Builders of robot grippers need a flat vacuum suction cup of the 30 mm class, with its fitting, to lift sheet metal, glass, plastic panels and coated cartons. Several cups often share one tool. Each therefore needs five M5 connections: one to the tool, and four to pass vacuum on, carry a vacuum switch or take the supply instead. It is delivered with four of them closed.

Vacuum comes from an ejector on the robot, usually at -60 kPa and at most -90 kPa. The tool's mounting studs are M5, 5 mm long, and are tightened to 1.5 N m. Customers' M5 nipples have 4 mm studs. The cup works indoors, near light oil and ozone, and some goods are painted afterwards. Whatever wears at the lip must be replaced on the line.

The maker builds handling equipment. It has general machining, sheet-metal and assembly shops, and regular suppliers of castings, plastics, rubber, springs, printed parts, coatings and catalogue fittings.

| Target | Value |
|---|---|
| Yearly volume | 20,000 |
| Works cost, complete | at most 6 euros |
| Payload at -60 kPa, safety factor 2 | 1.2 kg |
| Hold at -90 kPa, dry goods | 31 N straight, 20 N sideways |
| Wearing part stays on its mount | 45 N straight pull |
| Curved goods it must seal on | pipes from 30 mm radius, domes from 50 mm |
| Room | 36 mm circle; 22 mm from mounting face to free lip |
| Mass | at most 12 g |
| Temperature | -40 to +110 °C |
| Air path | at least as open as a 2.5 mm bore |
| Debris kept out of the line | over 0.5 mm |
| Change of wearing part | by hand, no tools, 1 minute |

---

**What the grip asks of the rubber**

I start with the payload. 1.2 kg with a factor of two is 2 × 1.2 × 9.81 = 23.5 N. At -60 kPa that needs 392 mm² under vacuum, a circle of 22.4 mm. The lip has to seal outside that circle, and the room is a 36 mm circle, so I make the lip 32 mm across. It spreads to about 33 mm when it lies flat.

A bellows cup would follow uneven heights better, but its folds shear freely, and I need 20 N sideways. A plain flat cup without supports would pull thin sheet up into its hollow. So I choose a flat cup with pads on its underside. The lip gives way for 2 mm, then the pads land, keep the sheet flat and carry the side load by friction. There are twelve pads between 13 and 20 mm diameter, with 1.5 mm channels between them that lead the vacuum under the whole face.

The sealing band slopes at 22 degrees and runs from the lip's heel at 15.75 mm radius in to 10.8 mm, where it is level with the pads' outer ends. Vacuum acts at least over that inner circle of 21.6 mm. I take 23 mm as effective, which gives 415 mm² × 0.06 MPa = 25 N.

Domes settle the height of the pads. With the heel resting on a 50 mm dome, the dome stands 2.12 mm above the lip plane at the pads' inner ends. Pads level at 2 mm would touch before the lip seals. I let them rise from 2.0 mm outside to 2.7 mm inside. On a pipe of 30 mm radius the lip has to swing down about 23 degrees at two sides, so I keep it thin: 0.6 mm at the edge and about 1 mm where it meets the shoulder.

The rubber is chloroprene of 50 Shore A. It resists ozone well and light oil moderately; its swelling in the oils on the line is to be tested. Nitrile suffers from ozone, and silicone can leave traces that spoil later painting. The cup is compression moulded. The mould parts on the upper edge of the rim, so no flash crosses the sealing band.

**Holding the cup without glue**

The cup wears, so it must come off by hand, yet stay on at 45 N. Bonding it to the metal would scrap the fitting with every worn lip. A simple bead in a rubber neck comes off too easily: from an 8 mm stem to a 9.6 mm bead the neck need stretch only 20% more. So I put a stiff ring round the neck.

The neck is moulded with a 7.6 mm bore and 12 mm outside, a wall of 2.2 mm. The 8 mm stem is 5% larger than the bore, which makes the seal. The ring's bore is 12 mm, so the wall is squeezed to 2.0 mm between stem and ring. The bead's square back lies 0.7 mm below the ring, and the gap between bead and ring is (12 - 9.6)/2 = 1.2 mm. A pull wedges the 2.2 mm wall into that gap. I estimate 55 to 75 N to pull the cup off dry, still to be tested.

Bead, bore and waist help set this hold, so they get their own limits: ±0.03, ±0.1 and ±0.15 mm. Below the bead a cone runs down to 7.5 mm, which enters the unstretched bore. The stem is 4.7 mm long and the neck 4.5 mm, so the rubber's step can spring in behind the bead.

The ring is PPS with 40% glass fibre, injection moulded. PA6 would bear more than 100 °C only for short spells, and the cup must stand 110 °C. PPS is dearer, but the ring needs very little of it. A turned aluminium ring would stand the heat too, but the cost aim speaks against 20,000 turned and deburred rings for so small a job.

**Five ports in a 9 mm block**

The cup takes 10.2 mm of the 22 mm height. A bought nipple to carry it, with a 3 mm hexagon, would bring a 9 mm block to 22.2 mm in all, and add a joint that can leak. I make spigot and block one piece.

The four side ports sit 4 mm above the underside. Their 7 mm washers then have 0.5 mm of face below them. The top port has 5 mm above the side ports' axes. The 4.2 mm cross bores reach up to 6.1 mm, and the countersunk mouth takes 0.45 mm, which leaves 2.45 mm of whole top thread, three full turns. At 1.5 N m the stud pulls about 1.5/(0.2 × 0.005) = 1,500 N. Three turns shear over about π × 5 × 2.4 × 0.75 = 28 mm², so 53 MPa, against roughly 160 MPa at yield for 6061-T6. A taller block with full engagement would add 2 mm and about 1 g for strength I don't need. In a moulded plastic block, threads at that stress would creep.

The top thread is tapped 7 mm deep, on through the cross bores, so a 5 mm stud runs in freely. The side threads stop at 4.7 mm, deep enough for the customers' 4 mm studs and 0.3 mm short of the top thread. Plug tips end 1.5 mm clear of a stud in the top port.

Zinc die casting would bring the block from 4.4 g to about 11 g and break the mass limit. An aluminium casting would still need every thread cut and the bead turned. So the block is turned from bar, its top and four flats milled to 15 mm across, and its ports drilled and tapped in one jig. The corners are turned to 18.5 mm, which still leaves flats 10.8 mm wide for the washers. It is anodised black.

Plugs are bought, with captive washers. In brass the four would weigh nearly 7 g and bring the product to about 14 g, so they are nickel-plated aluminium. At 1 N m each presses about 1,000 N onto 18 mm² of washer, 55 MPa. Nylon would creep under that, so the washers are steel faced with nitrile rubber, a clamped film that shows only its edge to the ozone.

A bought filter disc, stainless mesh with 0.3 mm openings, is pressed into the spigot's mouth, where it guards all five ports. Its 6 mm skirt grips a 5.9 mm seat, and the flow pushes it onto the shoulder. A hollow stud in the top port brings the vacuum; with a solid one, the hose goes on an M5 nipple in a side port. There are no cables.

**Assembly and service**

Wash the block, press in the filter, then fit the four plugs at 1 N m. Fold the cup's collar through the ring while the neck is empty. Wet the spigot with soapy water and push the cup on until the collar bears all round; I expect 15 to 40 N. Dry, it may not seat at all. Then test for leaks at -60 kPa. In service the worn cup pulls off with a twist, the filter is cleaned from below, and a new cup goes on with its ring. With the fitting off the tool, a pin through the top port pushes the filter out.

**Check against the brief**

- Payload: to be tested. I calculate 25 N against 23.5 N, and the margin depends on where the lip seals: the 21.6 mm circle alone gives only 22 N. If the cup falls short, the sealing band must move outward.
- 31 N straight at -90 kPa: to be tested. The 21.6 mm circle alone gives 33 N, if the lip doesn't peel first.
- 20 N sideways: to be tested. With 37 N pressing, it needs a friction coefficient of 0.54; oily sheet will hold less.
- 45 N on the mount: missed with a soapy neck, to be tested dry. With every size at its loose limit and the neck still soapy, I estimate only 34 N, and a cup changed on the line starts work in that state; at -90 kPa it could come off with its load. Before release the bead must be larger, its size worked out and then tested on the loosest neck, still wet; the cup will be harder to push on and pull off. The model still has the 9.6 mm bead.
- Domes: to be tested. The lip meets a 50 mm dome first, with over 0.4 mm to spare at the pads. Once the pads land, the crown is only 0.7 mm from the spigot, and full vacuum takes up part of that.
- Pipes: to be tested. The cup needs a push of a few newtons, and the suction must close the last gap.
- Room: met, about 33 mm across when flattened and 19.2 mm high.
- Mass: met, about 9 g.
- Temperature: met at the top by the ratings of cup and ring, to be confirmed for the plugs' washers. The rubber's range ends at 110 °C, and the ring's PPS is rated for about 200 °C in continuous use. Common nitrile bears more than 100 °C only for short spells, so the washers must be ordered with a grade rated for 110 °C. Sealing at -40 °C is to be tested.
- Air path: met on flat goods; to be tested on a 50 mm dome, whose crown comes close to the spigot's mouth. The mesh leaves 7.1 mm² open. With a solid stud in the top port, each side bore keeps 6.9 mm², equal to a 3 mm bore.
- Debris: met, 0.3 mm openings.
- Change by hand within a minute: to be tested with the larger bead on the tightest neck, pulled off dry.
- Volume: the processes suit 20,000 a year.
- Cost: not costed; suppliers' prices and shop times must be added up against the 6 euros before release. The moulded ring, the bought plugs and filter, and the one-piece block serve it.

design.py (build123d, millimetres) builds the pieces and their assembly, and ends with product, the parts list, where each made piece names the folder of its shop programs. Its other words: bodies: what moves as one, the first standing still; joins: how the copies of a body hold; joints: a tree, each at 0 in the pose drawn; holds_by: the pair that keeps a setting, or hand, or load; lifted: off the floor for this move; order: each copy with the way it comes from, and how far; show: about six seconds of the product at work; stands: false if it is held, hung or bolted down; mounted: what a wall, door or bench holds; comes_out: pulls right out; part_of: the larger machine; limbs: a latch, tab or flap that bends as part of its piece; yearly: how many are made in a year; spec: the ratings, loads, sizes and flows of such a product; tools: tool points with their payload; tolerances: datums, sizes and fits that matter, by piece.

FILE: design.py
"""Flat vacuum suction cup, 30 mm class, on a fitting with five M5 ports.

Air is drawn from under the lip through the channels between the cleats, the filter disc
and the spigot into the block, and out of the top port. The lip flattens until the cleats
bear on the goods. The spigot's bead lies under the ring: to come off, the neck's 2.2 mm wall
must squeeze through the 1.2 mm gap between the two, which takes 55 to 75 N. Wetted with
soapy water, the neck slides on over the bead's cone at 15 to 40 N.
"""

from math import acos, atan2, cos, degrees, hypot, radians, sin, tan

from build123d import *


# Cup, outside; heights from the lip plane
lip_d = 32.0
lip_edge = 0.6
lip_land = 0.25  # the flat that the free lip stands on
foot_d, foot_z = 24.5, 2.5  # where the thin lip meets the shoulder
step_d, step_z = 23.0, 3.4
flank_angle = 30.0
blend_d = 18.0  # the flank curves up from here to the land
land_d, land_z = 16.0, 6.2
waist_d = 12.0  # as moulded; the stem stretches it tight into the ring
collar_d, collar_h = 14.5, 2.0

# Neck ring
ring_d, ring_h = 14.0, 2.0
ring_bore = 12.0
ring_round = 0.3  # keeps the ring from cutting the rubber
seat_z = land_z + ring_h + collar_h  # the block's underside

# Cup, inside
seal_angle = 22.0  # the sealing band under the lip
neck_bore, neck_l = 7.6, 4.5  # moulded 5% under the stem, so that it seals
neck_lead = 0.5
pocket_d, pocket_h = 9.3, 1.0  # takes the bead
stroke = 2.0  # travel until the cleats' outer ends, their lowest points, touch flat goods
cleats = 12
cleat_d, cleat_h = 20.0, 0.5  # outer end, and the channels' depth there
throat_d, throat_z = 13.0, 3.3  # mouth of the funnel, where the channels end
cleat_rise = 0.7  # toward the throat, so that a dome of 40 mm radius meets the lip first
channel_w = 1.5
curve_r = 25.0  # the tightest pipe or bent sheet that the lip closes on

# Five-port block; heights from its underside
block_w, block_h = 15.0, 9.0
corner_d = 18.5
port_z = 4.0
port_angles = (0, 90, 180, 270)
thread_d, pitch = 5.0, 0.8  # M5 x 0.8 to ISO 261: ports 6H, plugs 6g
bore_d = 4.2  # the tap drill, which is also the air way
mouth_d = 5.1
top_thread = 7.0  # tapped on through the cross bores, so that a 5 mm stud runs in freely
side_thread = 4.7  # stops short of the top port's thread, which keeps three whole turns, good for 4.5 kN
stem_d, stem_l = 8.0, 4.7  # longer than the neck, so that its step springs in behind the bead
bead_d, bead_land = 9.6, 0.4
tip_d, spigot_l = 7.5, 6.5  # end of the lead-in cone; it enters the unstretched neck
spigot_round = 0.25

# Limits, plus or minus, of the three diameters that keep the cup on its spigot
bead_tol = 0.03
neck_tol, waist_tol = 0.1, 0.15  # ISO 3302-1 class M1

# Filter disc: stainless mesh in a drawn rim, pressed into the spigot's mouth up to a shoulder
filter_d, filter_bore, filter_h = 6.0, 4.0, 1.0
fold_d, fold_h = 5.7, 0.5  # holds the mesh, and leads the disc into its seat
skirt_wall = 0.2
mesh_opening, mesh_wire = 0.3, 0.1
filter_seat_d = 5.9  # 0.1 under the skirt, which gives
filter_depth, filter_lead = 1.4, 0.3  # the seat and its chamfer

# Blanking plug with its captive sealing washer; tightened to 1 N m
head_af, head_h = 7.0, 3.0
head_chamfer = 20.0  # degrees
shank_l = 4.0  # the usual M5 pneumatic stud; its tip stays 1.5 clear of a stud in the top port
blank_d = 4.5  # the plain neck, one pitch long, which centres the washer
tip_chamfer = 0.5
washer_d, washer_t = 7.0, 0.5
washer_bore = 4.6  # under the thread's crests, so that it stays on its plug

heel_r = lip_d / 2 - lip_land
root_r = heel_r - stroke / tan(radians(seal_angle))  # the band ends level with the cleats, and the lip bends there
head_corners = head_af / cos(radians(30))


def make_suction_cup():
    flank = radians(flank_angle)
    blend = (blend_d / 2, step_z + (step_d - blend_d) / 2 * tan(flank))
    ledge_z = seat_z - neck_l
    with BuildPart() as cup:
        # cleats: a ring of pads with channels between them; their faces come level as the vacuum draws the shoulder down
        with BuildSketch(Plane.XZ):
            Polygon((throat_d / 2, stroke + cleat_rise), (cleat_d / 2, stroke), (cleat_d / 2, step_z), (throat_d / 2, step_z), align=None)
        revolve(axis=Axis.Z)
        with BuildSketch():
            with PolarLocations(cleat_d / 2, cleats):
                Rectangle(cleat_d / 2, channel_w)
        extrude(amount=step_z, mode=Mode.SUBTRACT)
        with BuildSketch(Plane.XZ) as wall:
            with BuildLine():
                # lip, step and shoulder
                Polyline((heel_r, 0), (lip_d / 2, 0), (lip_d / 2, lip_edge), (foot_d / 2, foot_z), (step_d / 2, step_z), blend)
                TangentArc(blend, (land_d / 2, land_z), tangent=(-cos(flank), sin(flank)))
                Polyline(
                    # land, waist and collar
                    (land_d / 2, land_z),
                    (waist_d / 2, land_z),
                    (waist_d / 2, land_z + ring_h),
                    (collar_d / 2, land_z + ring_h),
                    (collar_d / 2, seat_z),
                    # neck bore, and the step that the bead catches behind
                    (neck_bore / 2 + neck_lead, seat_z),
                    (neck_bore / 2, seat_z - neck_lead),
                    (neck_bore / 2, ledge_z),
                    (pocket_d / 2, ledge_z),
                    # funnel, channel floor and sealing band
                    (pocket_d / 2, ledge_z - pocket_h),
                    (throat_d / 2, throat_z),
                    (cleat_d / 2, stroke + cleat_h),
                    (root_r, stroke),
                    (heel_r, 0),
                )
            make_face()
            # round the corners that the load stretches
            fillet(wall.vertices().sort_by_distance((waist_d / 2, land_z + ring_h / 2))[:2], ring_round)
            fillet(wall.vertices().sort_by_distance((pocket_d / 2, ledge_z))[0], spigot_round)
        revolve(axis=Axis.Z)
    return cup.part


def make_neck_ring():
    with BuildPart() as ring:
        with BuildSketch():
            Circle(ring_d / 2)
            Circle(ring_bore / 2, mode=Mode.SUBTRACT)
        extrude(amount=ring_h)
        fillet(ring.edges().filter_by(GeomType.CIRCLE).group_by(Edge.length)[0], ring_round)
    return ring.part


def port_place(angle, out, z):
    """On a side port's axis, so far out from the centre line, with z pointing outward."""
    return Rot(0, 0, angle) * Pos(out, 0, z) * Rot(0, 90, 0)


def make_five_port_block():
    """The underside, which the cup's collar bears on, lies at z = 0."""
    with BuildPart() as block:
        with BuildSketch():
            Rectangle(block_w, block_w)
            Circle(corner_d / 2, mode=Mode.INTERSECT)
        extrude(amount=block_h)
        # spigot with its retaining bead
        with BuildSketch(Plane.XZ) as spigot:
            Polygon(
                (0, 0), (0, -spigot_l), (tip_d / 2, -spigot_l), (bead_d / 2, -stem_l - bead_land),
                (bead_d / 2, -stem_l), (stem_d / 2, -stem_l), (stem_d / 2, 0), align=None,
            )
            _, tip, _, bead = spigot.vertices().group_by(Axis.X)
            fillet(tip + bead, spigot_round)
        revolve(axis=Axis.Z)
        # top port, M5, and the air way down to the filter's seat
        with Locations((0, 0, block_h)):
            Hole(bore_d / 2)
            CounterSinkHole(thread_d / 2, mouth_d / 2, top_thread, 90)
        with Locations(Location((0, 0, -spigot_l), (180, 0, 0))):
            CounterSinkHole(filter_seat_d / 2, filter_seat_d / 2 + filter_lead, filter_depth, 90)
        # four side ports, M5, whose tap drills meet in the middle
        with Locations(*[port_place(angle, block_w / 2, port_z) for angle in port_angles]):
            Hole(bore_d / 2, block_w / 2)
            CounterSinkHole(thread_d / 2, mouth_d / 2, side_thread, 90)
    return block.part


def make_plug():
    """The face that bears on the washer lies at z = 0; the shank points down."""
    with BuildPart() as plug:
        with BuildSketch():
            RegularPolygon(head_corners / 2, 6)
        extrude(amount=head_h)
        # chamfer on the hexagon's corners
        with BuildSketch(Plane.XZ):
            Polygon((head_af / 2, head_h), (head_af, head_h - head_af / 2 * tan(radians(head_chamfer))), (head_af, head_h), align=None)
        revolve(axis=Axis.Z, mode=Mode.SUBTRACT)
        # M5 shank and its neck
        with BuildSketch(Plane.XZ):
            Polygon(
                (0, 0), (0, -shank_l), (thread_d / 2 - tip_chamfer, -shank_l), (thread_d / 2, tip_chamfer - shank_l),
                (thread_d / 2, -pitch), (blank_d / 2, -pitch), (blank_d / 2, 0), align=None,
            )
        revolve(axis=Axis.Z)
    return plug.part


def make_sealing_washer():
    with BuildPart() as washer:
        with BuildSketch():
            Circle(washer_d / 2)
            Circle(washer_bore / 2, mode=Mode.SUBTRACT)
        extrude(amount=washer_t)
    return washer.part


def make_filter_disc():
    """The fold, which bears on the seat's shoulder, lies at z = 0; the skirt points down."""
    mesh_pitch = mesh_opening + mesh_wire
    wires = round(filter_bore / mesh_pitch)
    with BuildPart() as disc:
        with BuildSketch(Plane.XZ):
            Polygon(
                (filter_bore / 2, 0), (filter_bore / 2, -fold_h), (filter_d / 2 - skirt_wall, -fold_h), (filter_d / 2 - skirt_wall, -filter_h),
                (filter_d / 2, -filter_h), (filter_d / 2, -fold_h), (fold_d / 2, 0), align=None,
            )
        revolve(axis=Axis.Z)
        # the woven mesh as a flat grid
        with BuildSketch(Plane.XY.offset(-fold_h / 2)):
            with GridLocations(mesh_pitch, 0, wires, 1):
                Rectangle(mesh_wire, filter_d)
            with GridLocations(0, mesh_pitch, 1, wires):
                Rectangle(filter_d, mesh_wire)
            Circle(fold_d / 2, mode=Mode.INTERSECT)
        extrude(amount=mesh_wire, both=True)
    return disc.part


if __name__ == "__main__":
    plug, washer = make_plug(), make_sealing_washer()
    assembly = Compound(children=[
        Location((0, 0, seat_z)) * make_five_port_block(),  # Five-port block-1
        Location((0, 0, 0)) * make_suction_cup(),  # Suction cup-1
        Location((0, 0, land_z)) * make_neck_ring(),  # Neck ring-1
        Location((0, 0, seat_z - spigot_l + filter_depth)) * make_filter_disc(),  # Filter disc-1
        *[port_place(angle, block_w / 2, seat_z + port_z) * washer for angle in port_angles],  # Sealing washer
        *[port_place(angle, block_w / 2 + washer_t, seat_z + port_z) * plug for angle in port_angles],  # Plug
    ])

# The four sides: number, name, and the way outward
sides = [(k + 1, name, round(cos(radians(a))), round(sin(radians(a)))) for k, (name, a) in enumerate(zip(("right", "back", "left", "front"), port_angles))]

# On flat goods the band turns about its root until it lies level with the cleats.
lip_flat = seal_angle
lip_wrap = -37  # as far down as it turns
# Pressed onto a pipe with about 4 N, the lip rises over the crown, which swings it down at the two sides; the suction closes the rest.
lip_reach = hypot(heel_r - root_r, stroke)
to_axis = hypot(root_r, curve_r)
lip_curve = round(seal_angle - degrees(atan2(curve_r, -root_r) - acos((to_axis**2 + lip_reach**2 - curve_r**2) / (2 * to_axis * lip_reach))))
plug_out = 360 * shank_l / pitch
cup_off = spigot_l + 1.5
blanking_plug = "M5 blanking plug, hexagon 7, thread 4 long, with captive rubber-faced steel sealing washer"


def lip_box(x, y):
    """All of the cup that lies beyond the lip's root on one side; right and left take the corners."""
    spans = [sorted((way * root_r, way * lip_d)) if way else (-half, half) for way, half in ((x, root_r), (y, lip_d))]
    return [[spans[0][0], spans[1][0], -1], [spans[0][1], spans[1][1], land_z]]


def lips(along_x, along_y):
    return {f"lip {name}": along_x if x else along_y for _, name, x, _ in sides}


product = {
    "name": "Flat vacuum suction cup 30 mm with five-port M5 fitting",
    "yearly": 20000,
    "part_of": "robot vacuum gripper",
    "stands": False,
    "mounted": ["Five-port block-1"],
    "pieces": {
        "Five-port block": {
            "folder": "five_port_block", "material": "aluminium 6061-T6", "finish": "#242424 anodised",
            "threads": [
                {"male": False, "d": thread_d, "pitch": pitch, "from": [0, 0, block_h], "to": [0, 0, block_h - top_thread]},
                *({"male": False, "d": thread_d, "pitch": pitch, "from": [x * block_w / 2, y * block_w / 2, port_z],
                   "to": [x * (block_w / 2 - side_thread), y * (block_w / 2 - side_thread), port_z]} for _, _, x, y in sides),
            ],
        },
        "Suction cup": {"folder": "suction_cup", "material": "rubber CR", "finish": "#3c3c3c rubber"},  # 50 Shore A
        "Neck ring": {"folder": "neck_ring", "material": "PPS GF40", "finish": "#242424 plastic"},
        "Plug": {
            "bought": blanking_plug, "material": "aluminium 6061-T6", "finish": "nickel",
            "threads": [{"male": True, "d": thread_d, "pitch": pitch, "from": [0, 0, -pitch], "to": [0, 0, -shank_l]}],
        },
        # The steel bears the plug's 1 kN without creep; the film of NBR that seals on each face is not drawn
        "Sealing washer": {"bought": blanking_plug, "material": "stainless steel 304", "finish": "#e6e6e6 steel"},
        "Filter disc": {"bought": "rimmed stainless mesh filter disc 6 x 1, openings 0.3", "material": "stainless steel 304", "finish": "stainless steel"},
    },
    "bodies": {
        "fitting": ["Five-port block-1", "Filter disc-1"],
        "cup": ["Suction cup-1", "Neck ring-1"],
        **{f"{name} plug": [f"Plug-{k}", f"Sealing washer-{k}"] for k, name, _, _ in sides},
    },
    "joins": [
        ["Neck ring-1", "Suction cup-1", "snap"],
        ["Filter disc-1", "Five-port block-1", "press"],  # a pin through the top port pushes it out again
    ],
    # No axis is driven: the vacuum comes from the robot's ejector. Plugs and cup are moved by hand.
    "joints": [
        {"name": "cup change", "type": "slide", "on": "fitting", "moves": "cup", "at": [0, 0, seat_z], "axis": [0, 0, -1],
         "range": [0, cup_off], "comes_out": True, "lifted": True, "holds_by": ["Suction cup-1", "Five-port block-1"]},
        *({"name": f"{name} port", "type": "screw", "on": "fitting", "moves": f"{name} plug", "pitch": pitch,
           "at": [x * block_w / 2, y * block_w / 2, seat_z + port_z], "axis": [x, y, 0], "range": [0, plug_out], "comes_out": True}
          for _, name, x, y in sides),
    ],
    # In the 2 mm stroke the lip flattens all round and the shoulder twists with it
    "limbs": [
        {"name": f"lip {name}", "of": "Suction cup-1", "box": lip_box(x, y), "at": [x * root_r, y * root_r, stroke],
         "axis": [y, -x, 0], "range": [lip_wrap, lip_flat]} for _, name, x, y in sides
    ],
    "tools": [{"on": "Suction cup-1", "at": [0, 0, stroke], "payload_kg": 1.2}],  # 25 N at -60 kPa, safety factor 2
    "order": [
        {"put": ["Five-port block-1"]},
        {"put": ["Filter disc-1"], "from": [0, 0, -1], "travel": 4},
        *({"put": [f"Plug-{k}", f"Sealing washer-{k}"], "from": [x, y, 0], "travel": 6} for k, _, x, y in sides),
        # The collar is folded to pass through the ring
        {"group": "cup", "steps": [{"put": ["Suction cup-1"]}, {"put": ["Neck ring-1"], "from": [0, 0, 1], "travel": 6}]},
        {"put": ["@cup"], "from": [0, 0, -1], "travel": cup_off},
    ],
    "show": [
        {"move": lips(lip_flat, lip_flat), "seconds": 1.2},  # grips a flat sheet
        {"move": lips(0, 0), "seconds": 0.6},  # lets go
        {"move": lips(lip_curve, lip_flat), "seconds": 1.0},  # grips a pipe that lies along y
        {"move": lips(0, 0), "seconds": 0.6},
        {"move": {"right port": plug_out, "front port": plug_out, "cup change": cup_off}, "seconds": 1.6},  # ports opened, worn cup off
        {"move": {"right port": 0, "front port": 0, "cup change": 0}, "seconds": 1.6},
    ],
    "tolerances": {
        "Five-port block": {
            "general": "ISO 2768-mK",
            "datums": [[block_w / 3, 0, 0], [stem_d / 2, 0, -stem_l / 2], [block_w / 2, block_w / 4, port_z]],
            "features": [
                {"at": [stem_d / 2, 0, -stem_l / 2], "size": "h10", "ra": 1.6},
                {"at": [filter_seat_d / 2, 0, filter_depth / 2 - spigot_l], "size": "H8"},
                {"at": [bead_d / 2, 0, -stem_l - spigot_round], "size": [-bead_tol, bead_tol]},
            ],
        },
        "Suction cup": {
            "features": [
                {"at": [neck_bore / 2, 0, seat_z - neck_l / 2], "size": [-neck_tol, neck_tol]},
                {"at": [waist_d / 2, 0, land_z + ring_h / 2], "size": [-waist_tol, waist_tol]},
            ],
        },
    },
    "spec": {
        "size": [lip_d, lip_d, seat_z + block_h],
        "grams": 9,
        "celsius": [-40, 110],  # the rubber's range; the PPS ring bears more
        "mates": [["Five-port block-1", "M5"]],
        "loads": [  # at -90 kPa the cup holds 31 N along its axis, and must stay on at 45 N; along the goods it holds 20 N
            {"on": "Suction cup-1", "newtons": 45, "way": [0, 0, -1], "at": [0, 0, stroke]},
            {"on": "Suction cup-1", "newtons": 20, "way": [1, 0, 0], "at": [0, 0, stroke]},
        ],
        # The bore is the open area of the filter's mesh.
        "flows": [{"of": "air", "bar": -0.9, "in": [0, 0, throat_z], "out": [0, 0, seat_z + block_h - 1], "bore": 3}],
    },
}
